Hand-over after my visit. The customer makes machine-tending kits for small robot arms and sells them through dealers. They want a double air gripper for the robot's wrist, with an air jet: take the finished part out of a lathe, blow the chuck clean, load the raw part, all in one visit. 300 sets a year.

**The work**
- Raw parts are held on a round boss, 38 mm in diameter. Finished parts are held on two machined faces, 42 mm apart. Open fingers clear the part by at least 1.5 mm a side.
- Either side is rated 3.5 kg, gripper included, one side at a time.
- The grip holds a dry part's weight three times over. Parts often come out wet, so tell us what it holds then.
- Jet: 200 L/min or more.

**The arm**
- Flange ISO 9409-1-50-4-M6. It carries 5 kg in all, tool included. The tool weighs 2 kg at most.
- The last two joints give 28 N m each. The nearest bending axis is 100 mm above the flange. The wrist makes a full turn each way.
- One 8 mm hose at 6 bar and one cable may pass the wrist. The cable brings 24 V, at most 0.6 A, and RS-485, on an 8-pin M8 plug.

**The machine**
- With both grippers open, the tool stays within 320 mm across and 200 mm below the flange.
- Coolant spray: IP65.
- A power cut must not drop the part.

**Dealers**
- They swap a gripper with ordinary keys, without opening anything sealed. The new one comes back within 0.2 mm, so nobody re-teaches the robot.
- Users fit their own jets, thread G1/4.

**Money**
- Works cost up to €1,200 a set. We build it in our own small milling and turning shop. Tooling money is €4,000 for the whole product, and one fitter does the assembly.

**Design reasoning**

**What one visit to the chuck asks**

The tool carries two parts at once, one in each gripper, and they must trade places without fouling the machine. The boss is round and the finished faces are parallel, so one gripper gets three jaws and the other two. The arm's 5 kg covers everything, so each gram of tool is taken from the work.

The worst load on the arm is all 5 kg at one gripper's pads. These lie 239 mm below the bending axis and 113 mm to the side, 264 mm away: 5 × 9.81 × 0.264 = 13 N m, against 28. About the roll axis it is 5 × 9.81 × 0.113 = 5.5 N m.

**Trading places in half a turn**

Two grippers side by side, both pointing down, are the simplest. But an open finger pair spans 79 mm, and the waiting part hangs beside the chuck at the same depth as the one being loaded. Grippers pointing straight out to left and right keep the parts apart, but their tips reach 173 and 169 mm from the centre: 342 mm, over the 320 allowed.

So each gripper axis leans 45° from the flange axis. Half a turn of the wrist puts one axis where the other was; the pads then differ by 4 mm in reach. Open, the tool measures 287 mm across and reaches 173 mm below the flange. The jet points straight down between the grippers.

**Five air ways behind one hose**

Valves on the arm's base would need four gripper hoses and one for the jet. Only one may pass the wrist, so the valves ride in the tool.

Each gripper has a 5/2 valve with two coils, which stays where it was when power fails. The jet's valve closes at rest. All three stand on a drilled aluminium block. Galleries inside the body itself would have to be drilled through its sealed walls; a separate block is drilled from every side and then slid in. Its two pads bear on the inner slopes, and four M3 screws draw it into the vee. Exhaust leaves through a sintered silencer at the bottom and never enters the electronics room.

**A wedge-shaped body from billet**

The body is 115 wide, 73 high and 68 long, milled from 6061. A die-casting tool would not fit in €4,000, and at 300 a year milling is affordable. The cavity runs from end to end, so cutters reach it from both sides. The slopes are 6 mm thick where the grippers bolt on and 2.5 mm over the last 12 mm at each end. The M6 holes in the top end 1.4 mm short of the cavity, so they need no seal.

The two end covers differ, and two injection moulds would break the tooling limit. They are sintered in PA12.

**Two grippers on one cylinder scheme**

A piston for each jaw would let the jaws close out of step and shift the part. Instead one piston pulls a wedge, whose slanted T-slots draw all jaws in together.

- Two jaws: 28 mm bore, 8 mm rod. Pull is 0.6 × π/4 × (28² − 8²) = 339 N. The 45° wedge passes it on one to one. Each jaw travels 6 mm.
- Three jaws: 30 mm bore, 394 N. The 50° wedge multiplies it by 1.19. Each jaw travels 4 mm.

Friction and the long fingers take a large share. I estimate 150 N in all at the two-jaw pads and 200 N at the three-jaw pads, still to be tested. The gripper and fingers weigh about 0.4 kg, which leaves a part of about 3.1 kg on one side. Holding that three times over at a friction of 0.7 needs 3 × 3.1 × 9.81 / 0.7 = 130 N. A 25 mm bore would bring the two-jaw pads down to about 117 N, so 28 stays.

Jaws, wedges and the two-jaw rails are 16MnCr5, hardened and ground, because they slide under load. Housings are anodised 6061. One 7075 finger and one moulded polyurethane pad serve all five jaws, which makes 1,500 a year of each; the pad's small mould is tooling that pays. The finger's stem is 7 × 10 mm, less half of the driver's bore. At 75 N its stress is 75 × 45 / 46 ≈ 73 MPa. A three-jaw finger that meets the part first can take all 200 N, which is 196 MPa. The fillet makes that about 275 MPa; 7075-T6 yields near 500 and bears a swing from 0 to 275 for about a million grips.

**Keeping coolant out and leaked air from building up**

Each cover closes on a 2 mm foam gasket, and stops round its screws hold the gap at 1.3 mm. A skirt inside the body keeps the cover from bowing. The three air fittings pass the walls in bushes that screw into the valve block. The thread alone locates a bush; an O-ring bridges the play in the wall. Valves leak a little, so an umbrella valve in the bottom lets air out at 20 mbar.

**Faces for exchangeable grippers**

Each sloped face has eight M4 threads on 36 × 17.4, laid both ways round, so a coupler can use the four that its gripper leaves free. Spare threads are plugged. The coupler carries the air across in drilled channels. Its two dowels sit 17 and 14 mm from the centre, so it fits one way only, and dowel holes are held within a position zone of 0.02 mm. With 3.5 kg at the pads, 112 mm out, the joint sees 3.8 N m. Over the 17.4 mm row spacing that is 220 N on two screws; even in soft A2-50 stainless, each yields only at 1.8 kN.

A plate joins body and arm. It bolts to the flange first, and four M6 outside the wrist's outline then hold the body from above.

**Bought parts, wires and hose**

Valves, push-in elbow, silencer, M8 sockets, magnetic switches, circlips and O-rings are bought. One board behind the front cover takes RS-485, switches five coils and reads two gripper switches, which sense a magnet in each piston. The tool is rated 11 W: 11 / 24 = 0.46 A.

The cable loops from the front socket to the arm's own socket and turns with the tool. The hose stands in a free loop. A full turn winds π × (75 + 8) = 261 mm of it round the wrist, and the loop has over 300 mm of slack.

**Building and servicing it**

The valve block is built on the bench and slid in from the rear up to a stop pin. Then come its screws, the bottom bushes, the rear cover with the inlet bush, and last the front cover with the board. The fitter screws each finger to its jaw before adding the pad, because the pad's screw crosses the finger's driver bore. A setting cone feeds the jaws into the wedge in step.

**Against the brief**

- Finger clearance: met on the flats, 2.9 mm a side against 1.5. On the boss it isn't shown yet: it is 2.1 mm, of which play can take about 0.4 mm in the jaws' guides and 0.08 mm at their hooks: 2.1 − 0.4 − 0.08 = 1.6 mm. The pad is 4.7 mm thick for this, as 5 mm would leave only 1.3 mm. The play itself is to be tested, and the tolerances of stroke, finger and pad summed; if they take over 0.1 mm, the pad must get thinner.
- 3.5 kg a side: joint met at rest by the sum above; to be tested with the grip.
- Threefold dry grip: to be tested. The estimate is 0.7 × 150 / (3.1 × 9.81) = 3.5.
- Wet parts: at a friction of 0.15 the same reserve holds only about 0.75 kg. Heavier wet parts need fingers shaped to them.
- Tool mass: met as drawn by estimate, 1.66 of 2 kg, leaving 3.3 kg for both parts together; the valves still missing come on top.
- Arm torque: met at rest, 13 of 28 N m; quick moves are to be tested.
- Size: met, 287 of 320 and 173 of 200 mm.
- Jet: to be tested; the valve is rated 250 L/min. Thread G1/4: met.
- Flange, one hose, one cable, 0.6 A: met.
- Full turn each way: to be tested on the arm. Both last joints at once wind on 522 mm, which needs a longer loop.
- Power cut: missed. The two-coil valves keep the grip only while the air lasts. A cut that also stops the compressor can end it, as any loss of air does, and up to 3.1 kg falls; a check valve in the supply would still let the jet drain the air. Before release, each gripper must get its own valve that traps the closing air, with a hand release for swaps; its room and mass are to be worked out, and its hold tested. The model still lacks these valves and their hand releases.
- IP65: to be tested.
- Gripper swap without opening the case: met while the coupler stays on, as the gripper's M3 screws end in it. Changing a coupler misses it: its M4 threads run through the wall and must become blind. Return within 0.2 mm: to be tested, once the seats of the gripper's centring sleeves get a position zone, which the model lacks.
- Works cost and tooling: not costed; both sums, with prices for hardening, grinding and the pad's mould, are needed before release. Milled metal, sintered covers, and one finger and pad for all jaws serve them.

Two trade-offs remain. Changing a valve means taking the block out, which is work for the maker. Changing a finger takes a short key between the open jaws; for a straight driver, its pad must come off first.

design.py (build123d, millimetres) builds the pieces and their assembly, and ends with product, the parts list, where each made piece names the folder of its shop programs. Its other words: bodies: what moves as one, the first standing still; joins: how the copies of a body hold; joints: a tree, each at 0 in the pose drawn; holds_by: the pair that keeps a setting, or hand, or load; stops: copies that meet at the end of a range; loops: pins that close a linkage; cables: drawn only; order: each copy with the way it comes from, and how far; show: about six seconds of the product at work; stands: false if it is held, hung or bolted down; mounted: what a wall, door or bench holds; hosted: borne by the machine named in part_of; part_of: the larger machine; yearly: how many are made in a year; spec: the ratings, loads, sizes and flows of such a product; drives: what moves each axis; tools: tool points with their payload; tolerances: datums, sizes and fits that matter, by piece. Part 1 of 3:

FILE: design.py
"""Wrist-mounted air interface with a two-jaw gripper, a three-jaw gripper and a blow-off nozzle."""

import math
from functools import cache
from types import SimpleNamespace

from build123d import *


# The unit's frame: z up the robot flange's axis from the body's top face, x across the wedge, y from front to rear.
LEAN = 19
HEIGHT = 182.2

# Threads and seals
PITCH = {2: 0.4, 3: 0.5, 4: 0.7, 5: 0.8, 6: 1}
CLEARANCE = {2: 2.4, 3: 3.4, 4: 4.5, 6: 6.6}
SUNK_HEAD = 2.24  # ISO 10642 head, in diameters
LEAD_IN, FLARE = 0.3, 3  # a chamfer; the rise of a slot's flared mouth, at 1 in 2
REAM_STOCK, REAM_RUN_OUT, TAP_RUN_OUT = 0.2, 0.5, 1.6  # under a reamed hole's diameter; past its depth; past a thread, in pitches
G18_D, G18_PITCH, G18_CORE = 9.73, 0.907, 8.8  # ISO 228 G1/8
G14_D, G14_PITCH, G14_CORE = 13.16, 1.337, 11.8  # ISO 228 G1/4
PORT_SEAT_D, PORT_SEAT_DEPTH = 5.2, 0.8  # for an O-ring 3 x 1
HELD_SEAT_D = 5.9  # grips an O-ring 4 x 1 by its rim, where a joint is closed blind
FINE_GROOVE_W, FINE_GROOVE_DEPTH = 1.5, 0.8  # for a cord of 1, from the bore's wall
GROOVE_W, GROOVE_DEPTH = 2, 1.2  # for a cord of 1.5, from the bore's wall
SLEEVE_D, SLEEVE_L, SLEEVE_SEAT = 5, 3, 1.6  # centring sleeves round M3 screws
DOWEL_PRESS, DOWEL_SEAT, DOWEL_L = 0.02, 6.5, 12  # dowels are tight in the couplers, and slip into body and flange
DOWEL_POSITION, SPIGOT_POSITION = 0.02, 0.03  # zones of the axes, so that any coupler fits any body or flange

# Body
BODY_W, BODY_H, BODY_L = 115, 73, 68
SHOULDER_R, KNEE_R = 5, 3
TOOL_ANGLE, CROSSING, FACE_DISTANCE = 45, 15, 48  # the tool axes cross below the top; the faces lie this far out along them
WALL, FACE_WALL, KEEL_H = 2.5, 6, 12
LEDGE_X, LEDGE_H, LEDGE_R = 40.5, 13, 3  # ledges that take the bolts
CAVITY_R, RELIEF_L = 5.25, 12  # the slopes are thinned at both ends
LABEL_TOP, LABEL_H, LABEL_L, LABEL_DEPTH, LABEL_R = 7, 14, 66, 0.3, 2.2
BOLTS = [(x, y) for x in (-45, 45) for y in (-25, 25)]
BOLT_DEPTH, DOWELS, DOWEL_D, DOWEL_DEPTH = 10, [(-45, 15), (45, -15)], 6, 6
COVER_SCREWS = [(-51, -6), (51, -6), (0, -66)]
COVER_THREAD = 6.5
FACE_LONG, FACE_SHORT = 18, 8.7  # M4 pattern of a tool face, drilled both ways round
FACE_SCREWS = [(i * a, j * b) for a, b in ((FACE_SHORT, FACE_LONG), (FACE_LONG, FACE_SHORT)) for i in (-1, 1) for j in (-1, 1)]
FACE_DOWELS, FACE_DOWEL_D, FACE_DOWEL_L, FACE_DOWEL_DEPTH = [(-17, 0), (14, 0)], 4, 8, 4.2  # offset, so that a coupler fits one way only
VALVE_PITCH = 5.5  # from port to port
FACE_PORTS, PORT_D = [(0, -VALVE_PITCH), (0, VALVE_PITCH)], 3
MANIFOLD_SCREWS, MANIFOLD_SCREW_SINK, FACE_PLUG_SINK = [(0, -14), (0, 14)], 0.2, 1
BLOW_Y = -9
EXHAUST_Y, INLET_Z = 18.5, -33  # the exhaust's seat stays clear of the rear cover's screw
BUSH_D, EXHAUST_BUSH_D = 17.5, 14  # their seats
STOP_PIN_D, STOP_PIN_L, STOP_PIN_GAP = 3, 22, 0.1  # stops the manifold with its threads under their screws
VENT_Y, VENT_WELL_D, VENT_WEB = 5.5, 9, 2  # an umbrella valve lets leaked air out of the case, and no water in
VENT_D, VENT_STEM_D, VENT_HOLE_D, VENT_CIRCLE = 8, 2, 1.5, 4.8

# Covers
COVER_T, COVER_PLATE, COVER_CHAMFER = 7, 2.2, 2
GASKET_T, GASKET_GAP = 2, 1.3  # closed-cell foam
SKIRT_T, SKIRT_DEPTH, SKIRT_PLAY = 1.5, 6, 0.3  # a skirt enters the body: it centres the cover and keeps it from bowing between its screws
SCREW_WELL_D, SCREW_WELL_DEPTH, SCREW_STOP_D = 7.2, 2.5, 5.5
SOCKET_Z, SOCKET_D, SOCKET_RING_D, SOCKET_RING_H = -35, 10, 18, 0.8
WINDOW_X, WINDOW_W, WINDOW_H, WINDOW_T, WINDOW_LAP, WINDOW_PLAY = 10.5, 4, 7.5, 2, 0.7, 0.25
BADGE_Z, BADGE_W, BADGE_H, BADGE_R = -52.5, 33, 11, 1.5
DIMPLES, DIMPLE_D, DIMPLE_DEPTH = [(-52.7, -22.8), (52.7, -22.8), (49.7, -26.3)], 2.4, 0.5  # one marks tool 1, two mark tool 2
SENSOR_SEAT, SENSOR_TILT = (29, 44, -33), 15  # the sockets point up and outward, and lift off the rear cover
SENSOR_BOSS_D, SENSOR_BOSS_TIP, SENSOR_BOSS_L = 13.6, 7, 24
SENSOR_SHANK_D, SENSOR_SHANK_L, SENSOR_SEAT_D, SENSOR_SEAT_L = 8, 6, 8.3, 9  # the sockets are potted in
SCOOP_D, SCOOP_L, WIRE_WAY_W, WIRE_WAY_L = 12.6, 14, 5, 12
INLET_COLLAR_D, INLET_COLLAR_H, INLET_FLATS = 24, 10.5, 22

# Control board, in its own frame about the main socket
BOARD_T, BOARD_Y = 1.6, -32
BOARD_CORNERS, BOARD_R = [(38, 30), (38, 0), (15, -23)], 2
BOARD_SCREWS, BOARD_HOLE_D = [(-21, 26), (21, 26), (-27, -4.5), (27, -4.5)], 2.7
BOARD_BOSS_D, BOARD_PILOT_D, BOARD_PILOT_DEPTH = 5.5, 1.8, 5.8
HEADERS = {"two-jaw valve": (-32, 24), "three-jaw valve": (32, 24), "blow valve": (33, 13), "two-jaw switch": (-13, -17), "three-jaw switch": (13, -17)}
HEADER_L, HEADER_W, HEADER_H, HEADER_PLUG_H, HEADER_PITCH = 7.9, 4.5, 6, 8, 2  # JST PH, 3 ways

# Manifold and valves
DECK_Z, DECK_W, DECK_T, DECK_L = -26, 46, 11, 38
ARM_W, ARM_R = 10, 5.25
BELLY_Z, SPINE_Z, SPINE_W, SPINE_END = -48, -55, 13, 29
SLOT_W = 6.5
VALVE_X, GALLERY_D, INLET_D, EXHAUST_Z, CROSS_Y, PAD_THREAD = 17, 4, 5, -42, 22.5, 7
PLUG_L, PLUG_THREAD, PLUG_WELL_D = 4, 5.2, 6
BUSH_THREAD, BUSH_PITCH, BUSH_THREAD_L, BUSH_NECK_D, BUSH_NECK_L, BUSH_HEX = 8, 1, 10.5, 6.8, 1.5, 4
BUSH_SEAT_D, BUSH_PORT_DEPTH, CHAMBER_DEPTH = 10.2, 12, 14.5
VALVE_W, BLOW_VALVE_W, VALVE_H, COIL_L = 10, 15, 20, 11
VALVE_SCREWS, BLOW_VALVE_SCREWS, VALVE_THREAD = [(0, -16), (0, 16)], [(-5.5, 9), (5.5, -9)], 5.6
VALVE_PORTS, BLOW_VALVE_PORTS = [(0, k * VALVE_PITCH) for k in range(-2, 3)], [(0, -VALVE_PITCH), (0, 0)]
SPOOL_D, SPOOL_Z, SPOOL_ROOM, SPOOL_STEM_D, SPOOL_LAND = 5, 6, 27, 2.5, 2.4
VALVE_GASKET_T, VALVE_GASKET_SEAT = 1.2, 0.96
LEAD_D, LEAD_Z = 1.5, 15

# Port bushes and nozzle
COLLAR_H, BLOW_COLLAR_D, EXHAUST_COLLAR_D, COLLAR_GAP = 2, 20, 15.5, 0.3
BLOW_FLATS, EXHAUST_FLATS = 18, 14  # a spanner holds a bush while its fitting is turned
BUSH_PLAY, BUSH_LAND, BUSH_SEAL_AT, BUSH_WEB = 0.5, 5, 2.5, 3.5  # the thread alone locates a bush; its ring bridges the play in the wall
G14_DEPTH, G18_DEPTH, G18_STUD_L = 12, 8, 6
NOZZLE_L, NOZZLE_CONE, NOZZLE_TIP_D, NOZZLE_STEM_D, NOZZLE_HEX, NOZZLE_TURN = 19.5, 10.5, 4, 16, 14, 30
NOZZLE_THREAD_L, NOZZLE_NECK_D, NOZZLE_NECK_L = 9, 11, 2.2
NOZZLE_BORE, NOZZLE_SEAT_D = 3, 13.4  # the ring lies in the thread's relief

# Robot coupler, for a flange to ISO 9409-1-50-4-M6
PLATE_L, PLATE_W, PLATE_T, PLATE_CORNER, FLANGE_BLEND, KNOCK_OUT_D = 105, 67, 9.5, 3, 1.5, 5
FLANGE_D, FLANGE_RISE, FLANGE_CIRCLE, SPIGOT_D, SPIGOT_H, SPIGOT_PLAY = 63, 2, 50, 31.5, 4, 0.04
FLANGE_SCREWS = [(FLANGE_CIRCLE / 2 * math.cos(math.radians(a)), FLANGE_CIRCLE / 2 * math.sin(math.radians(a))) for a in range(45, 360, 90)]
FLANGE_PIN = (0, FLANGE_CIRCLE / 2)
FLANGE_WELL_D, FLANGE_WELL_DEPTH = 11, 6.5
HUB_POCKET_D, HUB_POCKET_DEPTH = 26, 12
SIDE_POCKET_X, SIDE_POCKET_W, SIDE_POCKET_L, SIDE_POCKET_R, SIDE_POCKET_DEPTH = 32.5, 13, 54, 5.5, 6.5

# Tool couplers, each in the frame of its face: z along the tool axis
COUPLER_T, COUPLER_D, COUPLER_FOOT_D, COUPLER_FOOT_H = 10, 52, 47, 1.5
COUPLER_L, COUPLER_R, COUPLER_BLEND, COUPLER_SLOPE, COUPLER_SLOPE_Y = 54, 3, 5.25, 30, 19
COUPLER_SCREW_SINK, PLUG_RUN_OUT = 0.7, 1.4
CHANNEL_D, CHANNEL_LOW, CHANNEL_MID, CHANNEL_HIGH = 2.5, 3.8, 5.5, 6.9

# Cylinder and wedge of both grippers: z from the gripper's base
CLIP_Z, CLIP_SLOT, CLIP_T, CAP_T, CAP_STEP, CAP_PLAY = 1.5, 1.3, 1.2, 3.5, 1, 0.08
CAP_LEAD, CAP_LEAD_ANGLE, CAP_EDGE = 0.25, 30, 0.1  # the cap's seat lies inside the circlip's bore: its ring passes the groove untouched, and enters by a cone
STOP_D, STOP_H = 23, 0.7
PISTON_T, PISTON_PLAY, PISTON_BOSS_D, PISTON_BOSS_H, PILOT_DEPTH = 4.4, 0.1, 18, 0.6, 0.8
MAGNET_D, MAGNET_BORE, MAGNET_T, MAGNET_SEAT_D, MAGNET_SEAT_DEPTH = 20, 14, 2, 20.1, 2.2  # sunk, so that the stop doesn't strike it
ROD_D, ROD_PLAY, ROD_THREAD, PARTITION, ROD_HOLE_D = 8, 0.05, 7.2, 3.5, 8.2
ROD_GUIDE_D, ROD_GUIDE_PRESS, ROD_GUIDE_FLANGE_D, ROD_GUIDE_FLANGE_T, ROD_GUIDE_SINK = 13, 0.04, 15, 0.8, 0.1
PASSAGE_D, PASSAGE_H = 16, 1.2  # a disc cutter opens each gallery into its chamber
WEDGE_D, WEDGE_GAP = 23, 0.4
HOOK_ROOT, HOOK_T, LIP_T, HOOK_W, NECK_W, HOOK_PLAY, HOOK_SIDE_PLAY = 3, 2.2, 2, 7.2, 4, 0.06, 0.2
JAW_PAD_W, JAW_PAD_FROM, JAW_THREAD, JAW_NOSE_W, JAW_GAP, RECESS_PLAY = 10, 10, 6.8, 5.6, 0.3, 0.2
TOP_PLATE_T, TOP_PLATE_SINK, TOP_PLATE_THREAD = 2, 1, 4.7
SIDE_PLUG_D, SIDE_PLUG_H, SIDE_PLUG_L, SIDE_SEAT_D, SIDE_PORT_DEPTH = 9, 1.3, 3.2, 9.5, 4.4
SWITCH_D, SWITCH_L, SWITCH_SLOT_L, SWITCH_INSET, SWITCH_LEAD_D = 4, 12, 13.5, 1.4, 2.5

TWO = SimpleNamespace(
    jaws=[0, 180], opened=0, length=76, width=36, height=37.5, corner=3, corner_r=1, base_length=52, base_height=14,
    slot_w=18.6, rail_z=23, rail_h=11, rail_back=10.6, rail_nose=6,
    jaw_w=18.2, jaw_end=33, jaw_top=39, jaw_bottom=21.8, finger_back=33.5,
    mounts=[(21, 14.3), (-21, 14.3), (21, -14.3), (-21, -14.3)], mount_well=5.8,  # both sleeves on the rear side: it seats one way only
    cross_x=21, cross_z=17, cross_well=7.4, side_x=16, side_z=9, spare_hole=(-8.5, 18.5),
    seam_z=25.5, seam_depth=0.2, end_hole_y=11.5, end_hole_z=22, end_hole_d=2,
    plate_l=18, plate_w=36, plate_screws=[(0, -14.5), (0, 14.5)], end_slot_y=9.5, face_screws=FACE_SCREWS[:4],
    stroke=6, bore=28, wedge_angle=45, wedge_h=5, wedge_w=11.4, jaw_tip=0.5, guide_rise=3.2, bridge_l=18, bridge_top=22.9, bridge_r=6.5,
    jaw_play=0.02, rail_play=0.04, rail_lead=0.8, rail_notch=2.1, rail_pin_y=11.1, rail_pin_depth=10,
    clip_groove=31.4, clip_lug=4.8, clip_width=3, clip_hole=2, clip_gap=5.5,  # DIN 472 30 x 1.2
    mount_seat=12.5, mount_screw=20, cross_depth=6, side_galleries=[(4.2, 9), (CHANNEL_D, 13)], spare_depth=3, switch_x=10, plug=4,
    rod_port=(17.3, -VALVE_PITCH), base_port=(-17.3, VALVE_PITCH), rod_passage=(10.2, -3.2), base_passages=[(-11, 3.2), (-11, -5.5)],
)
THREE = SimpleNamespace(
    jaws=[90, 210, 330], opened=4, diameter=65, flats=23.5, height=33, corner=4, base_d=50, base_height=15.5, cove=4,
    belt_flats=26.5, belt_top=22,  # the belt stands outside the base, so that the side plugs have whole seats
    slot_w=10.2, tooth_depth=1.6, tooth_t=1.7, tooth_pitch=3.4, teeth=3,
    jaw_end=29.5, jaw_top=34.8, jaw_bottom=21.8, finger_back=32.7,
    mount_circle=42, mount_seat=25.5, mount_well=6.6, port_angle=15, side_z=10.3, side_seat=24, bracket_pitch=14, bracket_z=18.5,
    stroke=4, bore=30, wedge_angle=50, wedge_h=6.2, jaw_tip=2.8, guide_rise=0, jaw_play=0.05, mouth_x=31, port_circle=39, passage_angle=27, passage_circle=24.4,
    clip_groove=33.7, clip_lug=5.4, clip_width=3.2, clip_hole=2.5, clip_gap=6.6,  # DIN 472 32 x 1.2
    mount_screw=35, bracket_depth=4, plate_d=34, plate_circle=28.2, switch_angle=120, plug=3,
    face_screws=[(-FACE_LONG, -FACE_SHORT), (FACE_LONG, -FACE_SHORT), (-FACE_SHORT, FACE_LONG), (FACE_SHORT, FACE_LONG)],
)

# Finger: z along it from its foot, -x inward from its back
FINGER_L, FINGER_W, FINGER_TIP, FINGER_R = 76, 10, 5, 2.2
FOOT_L, FOOT_H, STEP_T, STEP_H, STEM_T, HEAD_T, HEAD_Z = 24, 8, 12, 17.5, 7, 14.7, 48.5
FINGER_SCREWS, ACCESS_D = [7, 19], 6
PAD_Z, PAD_L, PAD_FACE, PAD_T, PAD_WELL_D, PAD_WELL_DEPTH = 62.5, 23, 15.5, 4.7, 6.2, 2.8
PAD_TOE, PAD_HOLE_D = 0.5, 3.2  # toed in by as much as the guide's play and the finger's spring open it under load
PAD_DRAFT = 1

# Elbow, sockets and plugs
HOSE_D, ELBOW_SWIVEL = 8, 45
ELBOW_HEX, ELBOW_HEX_H, ELBOW_D, ELBOW_AXIS, ELBOW_REACH, ELBOW_COLLAR, ELBOW_INSERT, ELBOW_BORE = 13, 5, 15, 15, 23.5, 2.5, 18.5, 5.6  # push-in elbow G1/8 for 8 mm
MATE_D, MATE_DEPTH, SOCKET_REACH = 8, 5, 8  # IEC 61076-2-104, M8 x 1
CABLE_D, PLUG_D, PLUG_RING_H, PLUG_BEND, PLUG_ARM = 5, 10.5, 6.5, 13.5, 23
SENSOR_SOCKET_H, SENSOR_PLUG_D, SENSOR_PLUG_L = 6, 9.5, 34

# The host arm's last two joints: their outside only
WRIST_D, WRIST_OFFSET, WRIST_BAND, WRIST_NECK, WRIST_BLEND = 75, 100, 7, 8, 5
JOINT_2 = SimpleNamespace(nose=45, seam=12, slant=10, top=46, ridge=185)  # seam and slant: of the cap's rim
JOINT_3 = SimpleNamespace(nose=48, seam=21, slant=22, top=54, ridge=167)
WRIST_CAP_R, WRIST_BEAD, WRIST_SCREW_CIRCLE, WRIST_WELL_D, WRIST_WELL_DEPTH = 14, 5.5, 62, 7, 6
WRIST_PANEL_FROM, WRIST_PANEL_ARC, WRIST_PANEL_DROP, WRIST_PANEL_T = -42, 27, 18, 0.7  # from the cap's ridge, and from its top
WRIST_AZIMUTH, WRIST_2_TURN, WRIST_SOCKET_Y, WRIST_SOCKET_Z = 127, -95, 36.5, 44

# Sizes that follow
SIN = math.sin(math.radians(TOOL_ANGLE))
COVER_FACE = BODY_L / 2 + COVER_T
FLANGE_Z = PLATE_T + FLANGE_RISE
CAP_Z = CLIP_Z + CLIP_SLOT
BORE_Z = CAP_Z + CAP_T
PISTON_Z = BORE_Z + STOP_H
ROD_Z = PISTON_Z + PISTON_T + PISTON_BOSS_H - PILOT_DEPTH
PAD_R = ((PAD_L / 2) ** 2 + (PAD_T - PAD_FACE + HEAD_T) ** 2) / (2 * (PAD_T - PAD_FACE + HEAD_T))
PAD_CENTRE = (PAD_T - PAD_FACE - PAD_R, PAD_Z)
PAD_PLACE = Pos(PAD_CENTRE[0], 0, PAD_Z) * Rot(0, -PAD_TOE, 0) * Pos(-PAD_CENTRE[0], 0, -PAD_Z)
UP, DOWN = (Align.CENTER, Align.CENTER, Align.MIN), (Align.CENTER, Align.CENTER, Align.MAX)


def polar(r, angle):
    return r * math.cos(math.radians(angle)), r * math.sin(math.radians(angle))


for gripper in (TWO, THREE):
    gripper.clip_bore = gripper.bore + 2 * CAP_STEP
    gripper.cap_bore = gripper.clip_bore - 2 * CAP_LEAD
    gripper.ratio = math.tan(math.radians(gripper.wedge_angle))  # the piston's travel to a jaw's
    gripper.bore_top = PISTON_Z + PISTON_T + PISTON_BOSS_H + gripper.stroke * gripper.ratio
    gripper.floor = gripper.bore_top + PARTITION
    gripper.wedge_top = gripper.floor + gripper.guide_rise + WEDGE_GAP + gripper.wedge_h
    gripper.lip_end = gripper.wedge_h / math.sin(math.radians(gripper.wedge_angle)) + HOOK_T / gripper.ratio  # down a T-slot
    gripper.plate_z = gripper.height - TOP_PLATE_SINK
    gripper.deck = gripper.plate_z - JAW_GAP
THREE.mounts = [polar(THREE.mount_circle / 2, a) for a in (30, 150, 270)]
THREE.base_port, THREE.rod_port = (polar(THREE.port_circle / 2, 270 + k * THREE.port_angle) for k in (1, -1))
THREE.base_passages = [polar(THREE.passage_circle / 2, 270 + THREE.passage_angle)]
THREE.rod_passage = polar(THREE.passage_circle / 2, 270 - THREE.passage_angle)
THREE.plate_screws = [polar(THREE.plate_circle / 2, a + 180) for a in THREE.jaws]


# Frames

def facing(origin, normal, x_dir=None):
    """The place of a hole or screw: its z points out of the work."""
    return Location(Plane(origin, x_dir=x_dir, z_dir=normal))


def on(frame, points, z=0):
    return [frame * Pos(x, y, z) for x, y in points]


def under(points, z=0):
    return [facing((x, y, z), (0, 0, -1)) for x, y in points]


def on_end(points, y):
    """Places at (x, z) on a face that looks to the front or the rear."""
    return [facing((x, y, z), (0, math.copysign(1, y), 0)) for x, z in points]


def across(y):
    """The plane of the wedge's outline at y; it looks to the front."""
    return Plane.XZ.offset(-y)


def tool_face(side):
    return Pos(0, 0, -CROSSING) * Rot(0, side * (180 - TOOL_ANGLE), 0) * Pos(0, 0, FACE_DISTANCE)


def sensor_seat(side):
    tilt = math.radians(SENSOR_TILT)
    x, y, z = SENSOR_SEAT
    return facing((side * x, y, z), (side * SIN * math.cos(tilt), math.sin(tilt), SIN * math.cos(tilt)), (SIN, 0, -side * SIN))


def hook_frame(gripper, top):
    """On the floor of a wedge's T-slot: z stands square on it, x runs down the slant."""
    return Pos(HOOK_ROOT, 0, top) * Rot(0, gripper.wedge_angle, 0)


def slope_x(z, inset=0):
    return (FACE_DISTANCE - inset) / SIN + CROSSING + z


def slope_z(x, inset=0):
    return x - slope_x(0, inset)


# Features that repeat

def outline(corners, mirrored=False):
    """A polygon through (x, y, corner radius); mirrored, these are its right half."""
    corners = corners + [(-x, y, r) for x, y, r in reversed(corners)] * mirrored
    with BuildSketch() as sketch:
        Polygon(*[(x, y) for x, y, _ in corners], align=None)
        for x, y, r in corners:
            if r:
                fillet(sketch.vertices().sort_by_distance((x, y, 0))[0], r)
    return sketch.sketch


def about_x(half):
    """A polygon that is symmetric about x, through the points of its upper half from right to left."""
    return outline([(x, y, 0) for x, y in half] + [(x, -y, 0) for x, y in reversed(half)])


def flared_wall(half, mouth, end):
    """One wall of a slot along x, from its flared mouth inward."""
    return [(mouth + 2 * FLARE, half + FLARE), (mouth, half), (end, half)]


def turned(profile):
    """The half section of a round piece, through (radius, z)."""
    return Plane.XZ * outline([(r, z, 0) for r, z in profile])


def drilled(d, depth):
    Cylinder(d / 2, depth, align=DOWN, mode=Mode.SUBTRACT)


def seat(d, depth):
    """A hole that something is pushed into, with its lead-in."""
    drilled(d, depth)
    Cone(d / 2, d / 2 + LEAD_IN, LEAD_IN, align=DOWN, mode=Mode.SUBTRACT)


def reamed(d, depth):
    seat(d, depth)
    drilled(round(d - REAM_STOCK, 1), depth + REAM_RUN_OUT)


def gallery(d, depth, angle=140):
    """An air way, ending in the drill's point."""
    Cylinder(d / 2, depth, align=DOWN, mode=Mode.SUBTRACT)
    with Locations((0, 0, -depth)):
        Cone(0, d / 2, d / 2 / math.tan(math.radians(angle / 2)), align=DOWN, mode=Mode.SUBTRACT)


def tapped(d, depth, pitch=None):
    pitch = pitch or PITCH[d]
    drilled(d, depth)
    drilled(d - pitch, depth + TAP_RUN_OUT * pitch)


def countersunk(d, depth, sink=0):
    drilled(CLEARANCE[d], depth)
    r = SUNK_HEAD * d / 2 + sink
    Cone(d / 2, r, r - d / 2, align=DOWN, mode=Mode.SUBTRACT)


def hex_socket(across_flats, z, depth):
    with BuildSketch(Plane.XY.offset(z)) as socket:
        RegularPolygon(across_flats / 2, 6, major_radius=False)
    extrude(socket.sketch, -depth, mode=Mode.SUBTRACT)


# The interface

@cache
def body_outline():
    return outline([(BODY_W / 2, 0, SHOULDER_R), (BODY_W / 2, slope_z(BODY_W / 2), KNEE_R), (slope_x(-BODY_H), -BODY_H, KNEE_R)], True)


def cavity_outline():
    floor = KEEL_H - BODY_H
    return outline([(LEDGE_X, -WALL, CAVITY_R), (LEDGE_X, -LEDGE_H, LEDGE_R), (slope_x(-LEDGE_H, FACE_WALL), -LEDGE_H, CAVITY_R), (slope_x(floor, FACE_WALL), floor, CAVITY_R)], True)


def relief_outline():
    side, floor = BODY_W / 2 - WALL, KEEL_H - BODY_H
    return outline([(LEDGE_X, -WALL, CAVITY_R), (LEDGE_X, -LEDGE_H, LEDGE_R), (side, -LEDGE_H, CAVITY_R), (side, slope_z(side, WALL), CAVITY_R), (slope_x(floor, WALL), floor, CAVITY_R)], True)


def label_recess(side):
    with BuildSketch(Plane((side * BODY_W / 2, 0, -LABEL_TOP - LABEL_H / 2), x_dir=(0, 1, 0), z_dir=(side, 0, 0))) as recess:
        RectangleRounded(LABEL_L, LABEL_H, LABEL_R)  # round corners
    return recess.sketch


STOP_PIN = facing((0, -(DECK_L + STOP_PIN_D) / 2 - STOP_PIN_GAP, -BODY_H), (0, 0, -1))
VENT = facing((0, VENT_Y, KEEL_H - VENT_WEB - BODY_H), (0, 0, -1))
VENT_HOLES = on(VENT, [polar(VENT_CIRCLE / 2, angle) for angle in range(0, 360, 90)])


def make_body():
    with BuildPart() as body:
        extrude(Plane.XZ * body_outline(), BODY_L / 2, both=True)
        extrude(Plane.XZ * cavity_outline(), BODY_L / 2, both=True, mode=Mode.SUBTRACT)
        for side in (-1, 1):
            extrude(across(side * BODY_L / 2) * relief_outline(), side * RELIEF_L, mode=Mode.SUBTRACT)
            with Locations(on_end(COVER_SCREWS, side * BODY_L / 2)):
                tapped(3, COVER_THREAD)
            extrude(label_recess(side), -LABEL_DEPTH, mode=Mode.SUBTRACT)
            with Locations(on(tool_face(side), FACE_SCREWS)):
                drilled(4, FACE_WALL)
            with Locations(on(tool_face(side), FACE_DOWELS)):
                reamed(FACE_DOWEL_D, FACE_DOWEL_DEPTH)
            with Locations(on(tool_face(side), FACE_PORTS)):
                drilled(PORT_D, FACE_WALL)
            with Locations(on(tool_face(side), MANIFOLD_SCREWS)):
                countersunk(3, FACE_WALL, MANIFOLD_SCREW_SINK)
        with Locations(BOLTS):
            tapped(6, BOLT_DEPTH)
        with Locations(DOWELS):
            reamed(DOWEL_D, DOWEL_DEPTH)
        for y, d in ((BLOW_Y, BUSH_D), (EXHAUST_Y, EXHAUST_BUSH_D)):
            with Locations(under([(0, y)], -BODY_H)):
                seat(d, KEEL_H)
        with Locations(STOP_PIN):
            seat(STOP_PIN_D - DOWEL_PRESS, KEEL_H)
        with Locations(VENT):
            Cylinder(VENT_WELL_D / 2, KEEL_H, align=UP, mode=Mode.SUBTRACT)
            drilled(VENT_STEM_D, VENT_WEB)
        with Locations(VENT_HOLES):
            drilled(VENT_HOLE_D, VENT_WEB)
    return body.part


def gasket_outline():
    with BuildSketch() as gasket:
        add(body_outline())
        add(relief_outline(), mode=Mode.SUBTRACT)
        with Locations(COVER_SCREWS):
            Circle(SCREW_STOP_D / 2 + 0.1, mode=Mode.SUBTRACT)
    return gasket.sketch


def make_cover_gasket():
    with BuildPart() as gasket:
        extrude(gasket_outline(), GASKET_T)
    return gasket.part


def cover_shell(side):
    """The dish that both covers start from; stops round its screws limit the gasket's squeeze."""
    face, rim = side * COVER_FACE, side * (BODY_L / 2 + GASKET_GAP)
    depth = COVER_T - GASKET_GAP
    with BuildPart() as shell:
        extrude(across(face) * body_outline(), side * depth)
        chamfer(shell.faces().sort_by(Axis.Y)[-1 if side > 0 else 0].edges(), COVER_CHAMFER)
        with BuildSketch(across(rim)):
            offset(relief_outline(), -SKIRT_PLAY, mode=Mode.ADD)
        extrude(amount=side * (GASKET_GAP + SKIRT_DEPTH))
        with BuildSketch(across(face - side * COVER_PLATE)):
            offset(relief_outline(), -SKIRT_PLAY - SKIRT_T, mode=Mode.ADD)
        extrude(amount=side * (COVER_T + SKIRT_DEPTH), mode=Mode.SUBTRACT)
        with Locations(on_end(COVER_SCREWS, rim)):
            Cylinder(SCREW_STOP_D / 2, GASKET_GAP, align=DOWN)
        with Locations(on_end(COVER_SCREWS, face)):
            drilled(CLEARANCE[3], COVER_T)
            drilled(SCREW_WELL_D, SCREW_WELL_DEPTH)
        with Locations(on_end(DIMPLES, face)):
            drilled(DIMPLE_D, DIMPLE_DEPTH)
    return shell.part


def window_outline(grown=0):
    """A D with its straight side on x = 0."""
    with BuildSketch() as window:
        with Locations((WINDOW_W - WINDOW_H / 2, 0)):
            Circle(WINDOW_H / 2 + grown)
        with Locations((-grown, 0)):
            Rectangle(WINDOW_H, 2 * WINDOW_H, align=(Align.MIN, Align.CENTER), mode=Mode.INTERSECT)
        fillet(window.vertices().group_by(Axis.X)[0], 1 + grown)
    return window.sketch


def window_place(side):
    return facing((side * WINDOW_X, WINDOW_T - COVER_FACE, SOCKET_Z), (0, -1, 0), (side, 0, 0))


def make_status_window():
    with BuildPart() as window:
        extrude(window_outline(), WINDOW_T)
    return window.part


def make_front_cover():
    inside, board_face = COVER_PLATE - COVER_FACE, BOARD_Y - BOARD_T
    bosses = [(x, z + SOCKET_Z) for x, z in BOARD_SCREWS]
    with BuildPart() as cover:
        add(cover_shell(-1))
        with Locations(on_end([(0, SOCKET_Z)], -COVER_FACE)):
            Cylinder(SOCKET_RING_D / 2, SOCKET_RING_H, align=UP)
            Cylinder(SOCKET_D / 2 + 0.15, 2 * COVER_T, mode=Mode.SUBTRACT)
        for side in (-1, 1):
            extrude(window_place(side) * window_outline(1.2), -1)  # a ledge behind each window
            extrude(window_place(side) * window_outline(WINDOW_PLAY), WINDOW_T, mode=Mode.SUBTRACT)
            extrude(window_place(side) * window_outline(-WINDOW_LAP), -1, mode=Mode.SUBTRACT)
        with BuildSketch(across(-COVER_FACE)):
            with Locations((0, BADGE_Z)):
                RectangleRounded(BADGE_W, BADGE_H, BADGE_R)
        extrude(amount=-LABEL_DEPTH, mode=Mode.SUBTRACT)
        with Locations([facing((x, board_face, z), (0, 1, 0)) for x, z in bosses]):
            Cylinder(BOARD_BOSS_D / 2, board_face - inside, align=DOWN)
            seat(BOARD_PILOT_D, BOARD_PILOT_DEPTH)
    return cover.part


def make_rear_cover():
    with BuildPart() as cover:
        add(cover_shell(1))
        with Locations(on_end([(0, INLET_Z)], COVER_FACE)):
            Cylinder(BUSH_D / 2 + 2, BUSH_LAND, align=DOWN)
            seat(BUSH_D, BUSH_LAND)
        for side in (-1, 1):
            with BuildPart():  # backing under the scoop that clears the plug
                with Locations(sensor_seat(side) * Pos(0, 0, -1.5)):
                    Cylinder(SCOOP_D / 2 + 1.5, SCOOP_L + 3, align=UP)
                split(bisect_by=across(COVER_FACE - 1), keep=Keep.TOP)
            with Locations(sensor_seat(side)):
                Cone(SENSOR_BOSS_TIP / 2, SENSOR_BOSS_D / 2, SENSOR_BOSS_L, align=DOWN)
                Cylinder(SCOOP_D / 2, SCOOP_L, align=UP, mode=Mode.SUBTRACT)
                seat(SENSOR_SEAT_D, SENSOR_SEAT_L)
            with Locations(sensor_seat(side) * Pos(0, 1.5, 1 - SENSOR_SEAT_L)):
                Box(WIRE_WAY_W, 2 * WIRE_WAY_W, WIRE_WAY_L, align=(Align.CENTER, Align.MAX, Align.MAX), mode=Mode.SUBTRACT)
    return cover.part


def board_outline():
    return outline([(x, y, BOARD_R) for x, y in BOARD_CORNERS], True)


def make_control_board():
    with BuildPart() as board:
        extrude(board_outline(), BOARD_T)
        with Locations(under(BOARD_SCREWS)):
            drilled(BOARD_HOLE_D, BOARD_T)
    return board.part


def manifold_outline():
    """Deck, two arms whose pads bear on the slopes, and the spine's depth."""
    pad_x, pad_z = (FACE_DISTANCE - FACE_WALL) * SIN, -CROSSING - (FACE_DISTANCE - FACE_WALL) * SIN
    tip_x, tip_z = pad_x + ARM_W / 2 * SIN, pad_z + ARM_W / 2 * SIN
    return outline([(DECK_W / 2, DECK_Z, 0), (DECK_W / 2, tip_z + tip_x - DECK_W / 2, ARM_R), (tip_x, tip_z, 0), (slope_x(SPINE_Z, FACE_WALL), SPINE_Z, 0)], True)


def manifold_tail_outline():
    return outline([(SPINE_W / 2, DECK_Z, 0), (SPINE_W / 2, DECK_Z - DECK_T, ARM_R), (DECK_W / 2, DECK_Z - DECK_T, 0), (DECK_W / 2, SPINE_Z, 0)], True)


def lightening_slot(side):
    with BuildSketch(Plane.XY.offset(BELLY_Z)) as slot:
        with Locations((side * (SPINE_W + SLOT_W) / 2, -SLOT_W / 2)):
            SlotOverall(DECK_L + SLOT_W, SLOT_W, rotation=90)
    return slot.sketch


def manifold_pad(side):
    return tool_face(side) * Pos(0, 0, -FACE_WALL)


EXHAUST_PLUGS = on_end([(-VALVE_X, EXHAUST_Z), (VALVE_X, EXHAUST_Z)], -DECK_L / 2)
SUPPLY_PLUG = facing((DECK_W / 2, 0, INLET_Z), (1, 0, 0))
CROSS_PLUG = facing((DECK_W / 2, CROSS_Y, EXHAUST_Z), (1, 0, 0))
BLOW_PORT, EXHAUST_PORT = under([(0, BLOW_Y), (0, EXHAUST_Y)], SPINE_Z)
INLET_PORT = facing((0, SPINE_END, INLET_Z), (0, 1, 0))
FEED_DEPTH, EXHAUST_DEPTH, CROSS_DEPTH = FACE_DISTANCE - FACE_WALL - VALVE_X / SIN + 1, DECK_L / 2 + CROSS_Y, DECK_W / 2 + VALVE_X + 1
VALVE_MOUNTS = [(side * VALVE_X + x, y) for side in (-1, 1) for x, y in VALVE_SCREWS] + BLOW_VALVE_SCREWS
DROPS = [  # from the valves' ports down to the galleries: places, diameter, depth
    ([(x, 0) for x in (-VALVE_X, VALVE_X)], PORT_D, DECK_Z - INLET_Z),
    ([(x, y) for x in (-VALVE_X, VALVE_X) for _, y in FACE_PORTS], PORT_D, DECK_Z + CROSSING + VALVE_X + 0.5),
    ([(x, k * VALVE_PITCH) for x in (-VALVE_X, VALVE_X) for k in (-2, 2)], PORT_D, DECK_Z - EXHAUST_Z),
    ([(0, 0)], GALLERY_D, DECK_Z - INLET_Z),
    ([(0, -VALVE_PITCH)], GALLERY_D, DECK_Z - EXHAUST_Z + 1.5),
]


def make_manifold():
    with BuildPart() as manifold:
        extrude(Plane.XZ * manifold_outline(), DECK_L / 2, both=True)
        extrude(across(SPINE_END) * manifold_tail_outline(), SPINE_END - DECK_L / 2)
        for side in (-1, 1):
            with Locations((side * (SPINE_W + BODY_W / 2) / 2, 0, BELLY_Z)):
                Box(BODY_W / 2, BODY_L, BELLY_Z - SPINE_Z, align=DOWN, mode=Mode.SUBTRACT)
            extrude(lightening_slot(side), DECK_Z - DECK_T - BELLY_Z, mode=Mode.SUBTRACT)
            with Locations(on(manifold_pad(side), FACE_PORTS)):
                drilled(PORT_D, FEED_DEPTH)
                drilled(HELD_SEAT_D, PORT_SEAT_DEPTH)
            with Locations(on(manifold_pad(side), MANIFOLD_SCREWS)):
                tapped(3, PAD_THREAD)
        with Locations(BLOW_PORT, EXHAUST_PORT, INLET_PORT):
            tapped(BUSH_THREAD, BUSH_PORT_DEPTH, BUSH_PITCH)
            drilled(BUSH_SEAT_D, FINE_GROOVE_DEPTH)
        with Locations(BLOW_PORT, EXHAUST_PORT):
            drilled(BUSH_THREAD - BUSH_PITCH, CHAMBER_DEPTH)
        with Locations(INLET_PORT):
            drilled(INLET_D, SPINE_END)
        with Locations(EXHAUST_PLUGS):
            gallery(GALLERY_D, EXHAUST_DEPTH)
        with Locations(SUPPLY_PLUG, CROSS_PLUG):
            gallery(GALLERY_D, CROSS_DEPTH)
        with Locations(SUPPLY_PLUG):
            Cylinder(PLUG_WELL_D / 2, ARM_W, align=UP, mode=Mode.SUBTRACT)
        with Locations(*EXHAUST_PLUGS, SUPPLY_PLUG, CROSS_PLUG):
            tapped(5, PLUG_THREAD)
        for places, d, depth in DROPS:
            with Locations(on(Location(), places, DECK_Z)):
                drilled(d, depth)
        with Locations(on(Location(), VALVE_MOUNTS, DECK_Z)):
            tapped(2, VALVE_THREAD)
    return manifold.part


# The three port bushes screw into the manifold at z = 0, and seal in the wall that they pass; their collar stands just clear of it.
BLOW_BUSH = SimpleNamespace(d=BUSH_D, wall=BODY_H + SPINE_Z, collar_d=BLOW_COLLAR_D, collar_h=COLLAR_H, flats=BLOW_FLATS, mouth=G14_D, depth=G14_DEPTH, core=G14_CORE, pitch=G14_PITCH)
EXHAUST_BUSH = SimpleNamespace(d=EXHAUST_BUSH_D, wall=BODY_H + SPINE_Z, collar_d=EXHAUST_COLLAR_D, collar_h=COLLAR_H, flats=EXHAUST_FLATS, mouth=G18_D, depth=G18_DEPTH, core=G18_CORE, pitch=G18_PITCH)
INLET_BUSH = SimpleNamespace(d=BUSH_D, wall=COVER_FACE - SPINE_END, collar_d=INLET_COLLAR_D, collar_h=INLET_COLLAR_H, flats=INLET_FLATS, mouth=G18_D, depth=G18_DEPTH, core=G18_CORE, pitch=G18_PITCH)


def bush_profile(bush):
    """The outside from the thread's tip to the collar's face, without its two grooves."""
    r, top = (bush.d - BUSH_PLAY) / 2, bush.wall + bush.collar_h
    land, collar, edge = bush.wall - BUSH_LAND, bush.wall + COLLAR_GAP, bush.collar_h / 8
    return [(BUSH_THREAD / 2 - 0.6, -BUSH_THREAD_L), (BUSH_THREAD / 2, 0.6 - BUSH_THREAD_L), (BUSH_THREAD / 2, 0), (r - 0.5, 0), (r - 0.5, land - 1), (r, land), (r, collar),
            (bush.collar_d / 2, collar), (bush.collar_d / 2, top - edge), (bush.collar_d / 2 - edge, top)]


def ring_groove(root_d, z, width):
    """A groove round a shaft, centred on z."""
    revolve(turned([(root_d / 2, z - width / 2), (root_d, z - width / 2), (root_d, z + width / 2), (root_d / 2, z + width / 2)]), Axis.Z, mode=Mode.SUBTRACT)


def port_bush(bush):
    top = bush.wall + bush.collar_h
    with BuildPart() as part:
        revolve(turned([(0, -BUSH_THREAD_L), *bush_profile(bush), (0, top)]), Axis.Z)
        ring_groove(BUSH_NECK_D, -BUSH_NECK_L / 2, BUSH_NECK_L)
        Box(bush.flats, 2 * bush.collar_d, 4 * top, mode=Mode.INTERSECT)
        ring_groove(bush.d - 2 * GROOVE_DEPTH, bush.wall - BUSH_SEAL_AT, GROOVE_W)
        with Locations((0, 0, top)):
            drilled(bush.mouth, bush.depth)
            drilled(bush.core, top - BUSH_WEB)
        hex_socket(BUSH_HEX, top, top + BUSH_THREAD_L)  # the air way, and the drive for the key
    return part.part


def make_blow_bush():
    with BuildPart() as bush:
        add(port_bush(BLOW_BUSH))
        with Locations((0, 0, BLOW_BUSH.wall + COLLAR_H)):
            seat(NOZZLE_SEAT_D, NOZZLE_NECK_L)
    return bush.part


def make_exhaust_bush():
    return port_bush(EXHAUST_BUSH)


def make_inlet_bush():
    return port_bush(INLET_BUSH)


NOZZLE_PROFILE = [(G14_D / 2 - 0.9, -NOZZLE_THREAD_L), (G14_D / 2, 0.9 - NOZZLE_THREAD_L), (G14_D / 2, 0),
                  (NOZZLE_STEM_D / 2, 0), (NOZZLE_STEM_D / 2, NOZZLE_L - NOZZLE_CONE), (NOZZLE_TIP_D / 2, NOZZLE_L)]


def nozzle_hexagon():
    with BuildSketch() as hexagon:
        RegularPolygon(NOZZLE_HEX / 2, 6, major_radius=False, rotation=30)
    return hexagon.sketch


def make_nozzle():
    with BuildPart() as nozzle:
        revolve(turned([(NOZZLE_BORE / 2, -NOZZLE_THREAD_L), *NOZZLE_PROFILE, (NOZZLE_BORE / 2, NOZZLE_L)]), Axis.Z)
        ring_groove(NOZZLE_NECK_D, -NOZZLE_NECK_L / 2, NOZZLE_NECK_L)
        extrude(nozzle_hexagon(), NOZZLE_L, both=True, mode=Mode.INTERSECT)
    return nozzle.part


# Couplers

def plate_outline():
    with BuildSketch() as plate:
        Rectangle(PLATE_L, PLATE_W)
        chamfer(plate.vertices(), PLATE_CORNER)
    return plate.sketch


def side_pockets():
    with BuildSketch() as pockets:
        with Locations((-SIDE_POCKET_X, 0), (SIDE_POCKET_X, 0)):
            RectangleRounded(SIDE_POCKET_W, SIDE_POCKET_L, SIDE_POCKET_R)
    return pockets.sketch


def make_robot_coupler():
    with BuildPart() as coupler:
        extrude(plate_outline(), PLATE_T)
        Cylinder(FLANGE_D / 2, FLANGE_Z, align=UP)
        fillet(coupler.edges().filter_by(GeomType.CIRCLE).sort_by(Axis.Z)[0], FLANGE_BLEND)
        Cylinder((SPIGOT_D - SPIGOT_PLAY) / 2, FLANGE_Z + SPIGOT_H, align=UP)
        chamfer(coupler.faces().sort_by(Axis.Z)[-1].edges(), LEAD_IN)
        extrude(side_pockets(), SIDE_POCKET_DEPTH, mode=Mode.SUBTRACT)
        Cylinder(HUB_POCKET_D / 2, HUB_POCKET_DEPTH, align=UP, mode=Mode.SUBTRACT)
        with Locations(under(BOLTS + FLANGE_SCREWS)):
            drilled(CLEARANCE[6], FLANGE_Z)
        with Locations(under(FLANGE_SCREWS)):
            drilled(FLANGE_WELL_D, FLANGE_WELL_DEPTH)
        with Locations(*under(DOWELS), Pos(*FLANGE_PIN, FLANGE_Z)):
            reamed(DOWEL_D - DOWEL_PRESS, DOWEL_SEAT)
        with Locations(under(DOWELS)):
            drilled(KNOCK_OUT_D, PLATE_T)
    return coupler.part


def channel(face_port, gripper_port, z, rim):
    """A cross-drilling through both ports: its mouth on the rim, its length and its height."""
    a, b = Vector(*face_port, z), Vector(*gripper_port, z)
    way = (b - a).normalized()
    along = a.X * way.X + a.Y * way.Y
    length = math.sqrt(along**2 + rim**2 - a.X**2 - a.Y**2) - along
    return SimpleNamespace(face_port=face_port, gripper_port=gripper_port, z=z, mouth=facing(a + way * length, way), length=length + 0.5)


TWO.channels = [
    SimpleNamespace(face_port=a, gripper_port=b, z=CHANNEL_MID, mouth=facing((-COUPLER_L / 2, a[1], CHANNEL_MID), (-1, 0, 0)), length=COUPLER_L / 2 + max(a[0], b[0]) + 0.5)
    for a, b in zip(FACE_PORTS, (TWO.rod_port, TWO.base_port))
]
THREE.channels = [channel(a, b, z, COUPLER_D / 2) for a, b, z in zip(FACE_PORTS, (THREE.base_port, THREE.rod_port), (CHANNEL_LOW, CHANNEL_HIGH))]


def coupler_holes(gripper):
    """Screws and dowels to the tool face, threads and sleeve seats for the gripper, and the two air channels."""
    with Locations(on(Location(), gripper.face_screws, COUPLER_T)):
        countersunk(4, COUPLER_T, COUPLER_SCREW_SINK)
    with Locations(under(FACE_DOWELS)):
        reamed(FACE_DOWEL_D - DOWEL_PRESS, FACE_DOWEL_DEPTH)
    with Locations(on(Location(), gripper.mounts, COUPLER_T)):
        drilled(3, COUPLER_T)
    with Locations(on(Location(), gripper.mounts[:2], COUPLER_T)):
        reamed(SLEEVE_D, SLEEVE_SEAT)
    for way in gripper.channels:
        for port, depth, seat_d in ((under([way.face_port])[0], way.z, HELD_SEAT_D), (Pos(*way.gripper_port, COUPLER_T), COUPLER_T - way.z, PORT_SEAT_D)):
            with Locations(port):
                drilled(CHANNEL_D, depth)
                drilled(seat_d, PORT_SEAT_DEPTH)
        with Locations(way.mouth * Pos(0, 0, 0.5)):
            gallery(gripper.plug - PITCH[gripper.plug], way.length + 0.5, 118)
            drilled(gripper.plug, gripper.plug + PLUG_RUN_OUT + 0.5)


def two_jaw_coupler_outline():
    with BuildSketch() as shape:
        RectangleRounded(COUPLER_L, TWO.width, COUPLER_R)
        Circle(COUPLER_D / 2)
        fillet([v for v in shape.vertices() if abs(math.hypot(v.X, v.Y) - COUPLER_D / 2) < 0.01], COUPLER_BLEND)
    return shape.sketch


def make_two_jaw_coupler():
    with BuildPart() as coupler:
        Cylinder(COUPLER_FOOT_D / 2, COUPLER_FOOT_H, align=UP)
        extrude(Plane.XY.offset(COUPLER_FOOT_H) * two_jaw_coupler_outline(), COUPLER_T - COUPLER_FOOT_H)
        for turn in (0, 180):
            with Locations(Rot(0, 0, turn) * Pos(0, COUPLER_SLOPE_Y, COUPLER_T) * Rot(-COUPLER_SLOPE, 0, 0)):
                Box(COUPLER_L, COUPLER_D, COUPLER_T, align=UP, mode=Mode.SUBTRACT)
        coupler_holes(TWO)
    return coupler.part


def make_three_jaw_coupler():
    with BuildPart() as coupler:
        Cylinder(COUPLER_FOOT_D / 2, COUPLER_FOOT_H, align=UP)
        with Locations((0, 0, COUPLER_FOOT_H)):
            Cylinder(COUPLER_D / 2, COUPLER_T - COUPLER_FOOT_H, align=UP)
        coupler_holes(THREE)
    return coupler.part

# Grippers

def cylinder_holes(gripper):
    """Bore, circlip groove, air galleries and mounting holes of a housing."""
    with Locations(under([(0, 0)])):
        seat(gripper.clip_bore, CAP_Z)
        drilled(gripper.cap_bore, BORE_Z)
        drilled(gripper.bore, gripper.bore_top)
    with Locations(under([(0, 0)], CAP_Z)):
        Cone(gripper.cap_bore / 2, gripper.clip_bore / 2, CAP_LEAD / math.tan(math.radians(CAP_LEAD_ANGLE)), align=DOWN, mode=Mode.SUBTRACT)
    with Locations(under([(0, 0)], BORE_Z)):
        drilled(gripper.bore + CAP_STEP, PASSAGE_H)  # a relief lets the piston's ring past the air passage
    with Locations(under([(0, 0)], BORE_Z + PASSAGE_H)):
        seat(gripper.bore, LEAD_IN)
    with Locations((0, 0, CLIP_Z)):
        Cylinder(gripper.clip_groove / 2, CLIP_SLOT, align=UP, mode=Mode.SUBTRACT)
    for port, depth in ((gripper.rod_port, gripper.bore_top), (gripper.base_port, gripper.side_z)):
        with Locations(under([port])):
            gallery(CHANNEL_D, depth)
    with Locations((*gripper.rod_passage, gripper.bore_top)):
        drilled(PASSAGE_D, PASSAGE_H)
    with BuildSketch(Plane.XY.offset(BORE_Z)) as passage:
        if len(gripper.base_passages) > 1:
            SlotArc(Edge.make_line(*gripper.base_passages), PASSAGE_D)
        else:
            with Locations(gripper.base_passages):
                Circle(PASSAGE_D / 2)
    extrude(passage.sketch, PASSAGE_H, mode=Mode.SUBTRACT)
    with Locations(under(gripper.mounts)):
        drilled(CLEARANCE[3], gripper.height)
    with Locations(under(gripper.mounts[:2])):
        reamed(SLEEVE_D, SLEEVE_SEAT)
    with Locations(on(Location(), gripper.mounts, gripper.height)):
        drilled(gripper.mount_well, gripper.height - gripper.mount_seat)
    with Locations(on(Location(), gripper.plate_screws, gripper.plate_z)):
        tapped(2, TOP_PLATE_THREAD)
    with Locations(under(gripper.switch_slots)):
        drilled(SWITCH_D, SWITCH_SLOT_L)


def rod_ring_groove(z):
    with Locations((0, 0, z)):
        Cylinder(ROD_D / 2 + GROOVE_DEPTH, GROOVE_W, mode=Mode.SUBTRACT)


TWO.switch_slots = [(x, TWO.width / 2 - SWITCH_INSET) for x in (TWO.switch_x, -TWO.switch_x)]
TWO.switch_slots += [(i * (TWO.base_length / 2 - SWITCH_INSET), j * TWO.end_slot_y) for i in (-1, 1) for j in (-1, 1)]
TWO.side_ports = on_end([(-TWO.side_x, TWO.side_z), (TWO.side_x, TWO.side_z)], -TWO.width / 2)
TWO.rail_pins = [(0, -TWO.rail_pin_y), (0, TWO.rail_pin_y)]
TWO.end_holes = [facing((i * TWO.length / 2, j * TWO.end_hole_y, TWO.end_hole_z), (i, 0, 0)) for i in (-1, 1) for j in (-1, 1)]
THREE.tiers = [(THREE.belt_flats, THREE.base_height - THREE.cove), (THREE.flats, THREE.belt_top)]  # flats, and the height from which they are cut
THREE.switch_slots = [polar(THREE.base_d / 2 - SWITCH_INSET, a) for a in (THREE.switch_angle, 180 - THREE.switch_angle)]
THREE.side_ports = [facing((*polar(THREE.side_seat, a), THREE.side_z), (*polar(1, a), 0)) for a in (270 - THREE.port_angle, 270 + THREE.port_angle)]
THREE.bracket_holes = [Rot(0, 0, a) * facing((THREE.diameter / 2, k * THREE.bracket_pitch / 2, THREE.bracket_z), (1, 0, 0)) for a in THREE.jaws for k in (-1, 1)]
THREE.tooth_z = [THREE.jaw_bottom + k * THREE.tooth_pitch for k in range(THREE.teeth)]


def two_jaw_outline():
    with BuildSketch() as shape:
        Rectangle(TWO.length, TWO.width)
        chamfer(shape.vertices(), TWO.corner)
        fillet(shape.vertices(), TWO.corner_r)
    return shape.sketch


def jaw_floors():
    """The slot's floor on both sides of the bridge that carries the rod guide."""
    with BuildSketch() as floors:
        with GridLocations(TWO.bridge_l + TWO.length / 2, 0, 2, 1):
            RectangleRounded(TWO.length / 2, TWO.slot_w, TWO.bridge_r)
    return floors.sketch


def make_two_jaw_housing():
    with BuildPart() as housing:
        Box(TWO.base_length, TWO.width, TWO.base_height, align=UP)
        extrude(Plane.XY.offset(TWO.base_height) * two_jaw_outline(), TWO.height - TWO.base_height)
        with Locations((0, 0, TWO.bridge_top)):
            Box(TWO.length, TWO.slot_w, TWO.height, align=UP, mode=Mode.SUBTRACT)
        extrude(Plane.XY.offset(TWO.floor) * jaw_floors(), TWO.bridge_top - TWO.floor, mode=Mode.SUBTRACT)
        with Locations((0, 0, TWO.rail_z + TWO.rail_h / 2)):
            Box(TWO.length, 2 * TWO.rail_back, TWO.rail_h + TWO.rail_play, mode=Mode.SUBTRACT)
        with Locations((0, 0, TWO.height)):
            Box(TWO.plate_l + RECESS_PLAY, TWO.width, TOP_PLATE_SINK, align=DOWN, mode=Mode.SUBTRACT)
        with Locations(on(Location(), TWO.rail_pins, TWO.plate_z)):
            reamed(2, TWO.rail_pin_depth)
        cylinder_holes(TWO)
        with Locations(under([(0, 0)], TWO.bore_top)):
            drilled(ROD_GUIDE_D, TWO.bridge_top - TWO.bore_top)
            drilled(ROD_GUIDE_FLANGE_D + RECESS_PLAY, ROD_GUIDE_FLANGE_T + ROD_GUIDE_SINK)
        with Locations(TWO.end_holes):
            gallery(TWO.end_hole_d, TWO.spare_depth, 118)
        for side in (-1, 1):
            with Locations(Pos(0, side * TWO.width / 2, TWO.seam_z) * Rot(45, 0, 0)):
                Box(TWO.length, TWO.seam_depth / SIN, TWO.seam_depth / SIN, mode=Mode.SUBTRACT)
            with Locations(on_end([(-TWO.cross_x, TWO.cross_z), (TWO.cross_x, TWO.cross_z)], side * TWO.width / 2)):
                drilled(TWO.cross_well, TWO.cross_depth)
                drilled(CLEARANCE[3], TWO.width / 2)
        for port, (d, depth) in zip(TWO.side_ports, TWO.side_galleries):  # into the base side's passage, and the rod side's gallery
            with Locations(port):
                tapped(5, SIDE_PORT_DEPTH)
                gallery(d, depth)
        with Locations(on_end([TWO.spare_hole], -TWO.width / 2)):
            tapped(4, TWO.spare_depth)
    return housing.part


ROD_GUIDE_L = PARTITION + TWO.guide_rise - ROD_GUIDE_SINK
ROD_GUIDE_RING_Z = PARTITION / 2 - ROD_GUIDE_SINK
ROD_GUIDE_R = (ROD_GUIDE_D + ROD_GUIDE_PRESS) / 2
ROD_GUIDE_PROFILE = [(ROD_GUIDE_R - LEAD_IN, ROD_GUIDE_L), (ROD_GUIDE_R, ROD_GUIDE_L - LEAD_IN), (ROD_GUIDE_R, ROD_GUIDE_FLANGE_T), (ROD_GUIDE_FLANGE_D / 2, ROD_GUIDE_FLANGE_T)]


def make_rod_guide():
    """Carries the two-jaw wedge's side load close under its head, and the rod's ring; the air presses its flange home"""
    with BuildPart() as guide:
        revolve(turned([(0, 0), (0, ROD_GUIDE_L), *ROD_GUIDE_PROFILE, (ROD_GUIDE_FLANGE_D / 2, 0)]), Axis.Z)
        with Locations((0, 0, ROD_GUIDE_L)):
            seat(ROD_D, ROD_GUIDE_L)
        rod_ring_groove(ROD_GUIDE_RING_Z)
    return guide.part


def three_jaw_outline(flats):
    with BuildSketch() as shape:
        Circle(THREE.diameter / 2)
        RegularPolygon(flats, 3, major_radius=False, rotation=THREE.jaws[0], mode=Mode.INTERSECT)
        fillet(shape.vertices(), THREE.corner)
    return shape.sketch


def make_three_jaw_housing():
    slot, groove = (about_x(flared_wall(THREE.slot_w / 2 + depth, THREE.mouth_x, 0)) for depth in (0, THREE.tooth_depth + THREE.jaw_play))
    with BuildPart() as housing:
        neck = outline([(0, 0, 0), (THREE.base_d / 2, 0, 0), (THREE.base_d / 2, THREE.base_height, THREE.cove), (THREE.diameter / 2, THREE.base_height, 0), (THREE.diameter / 2, THREE.height, 0), (0, THREE.height, 0)])
        revolve(Plane.XZ * neck, Axis.Z)
        for flats, z in THREE.tiers:
            with BuildSketch(Plane.XY.offset(z)):
                Circle(THREE.diameter)
                add(three_jaw_outline(flats), mode=Mode.SUBTRACT)
            extrude(amount=THREE.height, mode=Mode.SUBTRACT)
        with Locations((0, 0, THREE.height)):
            drilled(THREE.plate_d + RECESS_PLAY, TOP_PLATE_SINK)
        with Locations((0, 0, THREE.plate_z)):
            seat(WEDGE_D, THREE.plate_z - THREE.floor)  # guides the wedge's head, so that the rod runs clear of its hole
            drilled(ROD_HOLE_D, THREE.plate_z)
        rod_ring_groove(THREE.bore_top + PARTITION / 2)
        for angle in THREE.jaws:
            extrude(Rot(0, 0, angle) * Pos(0, 0, THREE.jaw_bottom - JAW_GAP) * slot, THREE.height, mode=Mode.SUBTRACT)
            for z in THREE.tooth_z:
                extrude(Rot(0, 0, angle) * Pos(0, 0, z - THREE.jaw_play) * groove, THREE.tooth_t + 2 * THREE.jaw_play, mode=Mode.SUBTRACT)
        cylinder_holes(THREE)
        with Locations(THREE.side_ports):
            Cylinder(SIDE_SEAT_D / 2, SIDE_PLUG_D, align=UP, mode=Mode.SUBTRACT)
            tapped(5, SIDE_PORT_DEPTH)
        with Locations(THREE.bracket_holes):
            tapped(2, THREE.bracket_depth)
    return housing.part


def cylinder_cap(gripper):
    r = (gripper.cap_bore - CAP_PLAY) / 2
    with BuildPart() as cap:
        revolve(turned([(0, 0), (r, 0), (r, CAP_T - CAP_EDGE), (r - CAP_EDGE, CAP_T), (STOP_D / 2, CAP_T), (STOP_D / 2, CAP_T + STOP_H), (0, CAP_T + STOP_H)]), Axis.Z)
        ring_groove(gripper.cap_bore - 2 * FINE_GROOVE_DEPTH, CAP_T / 2, FINE_GROOVE_W)
    return cap.part


def make_two_jaw_cap():
    return cylinder_cap(TWO)


def make_three_jaw_cap():
    return cylinder_cap(THREE)


def piston(gripper):
    r, top = (gripper.bore - PISTON_PLAY) / 2, PISTON_T + PISTON_BOSS_H
    with BuildPart() as part:
        revolve(turned([(0, 0), (r, 0), (r, PISTON_T - LEAD_IN), (r - LEAD_IN, PISTON_T), (PISTON_BOSS_D / 2, PISTON_T), (PISTON_BOSS_D / 2, top), (0, top)]), Axis.Z)
        ring_groove(gripper.bore - 2 * GROOVE_DEPTH, PISTON_T / 2, GROOVE_W)
        with Locations(under([(0, 0)])):
            drilled(MAGNET_SEAT_D, MAGNET_SEAT_DEPTH)
            drilled(CLEARANCE[3], top)
        with Locations((0, 0, top)):
            drilled(ROD_D, PILOT_DEPTH)
    return part.part


def make_two_jaw_piston():
    return piston(TWO)


def make_three_jaw_piston():
    return piston(THREE)


def wedge_profile(gripper, rod_stock=0, head_stock=0):
    rod, head, top = (ROD_D - ROD_PLAY) / 2, (WEDGE_D - ROD_PLAY) / 2, gripper.wedge_top - ROD_Z
    shoulder = top - gripper.wedge_h
    return [(rod - LEAD_IN, 0), (rod + rod_stock, LEAD_IN + rod_stock), (rod + rod_stock, shoulder),
            (head - LEAD_IN, shoulder), (head + head_stock, shoulder + LEAD_IN + head_stock), (head + head_stock, top)]
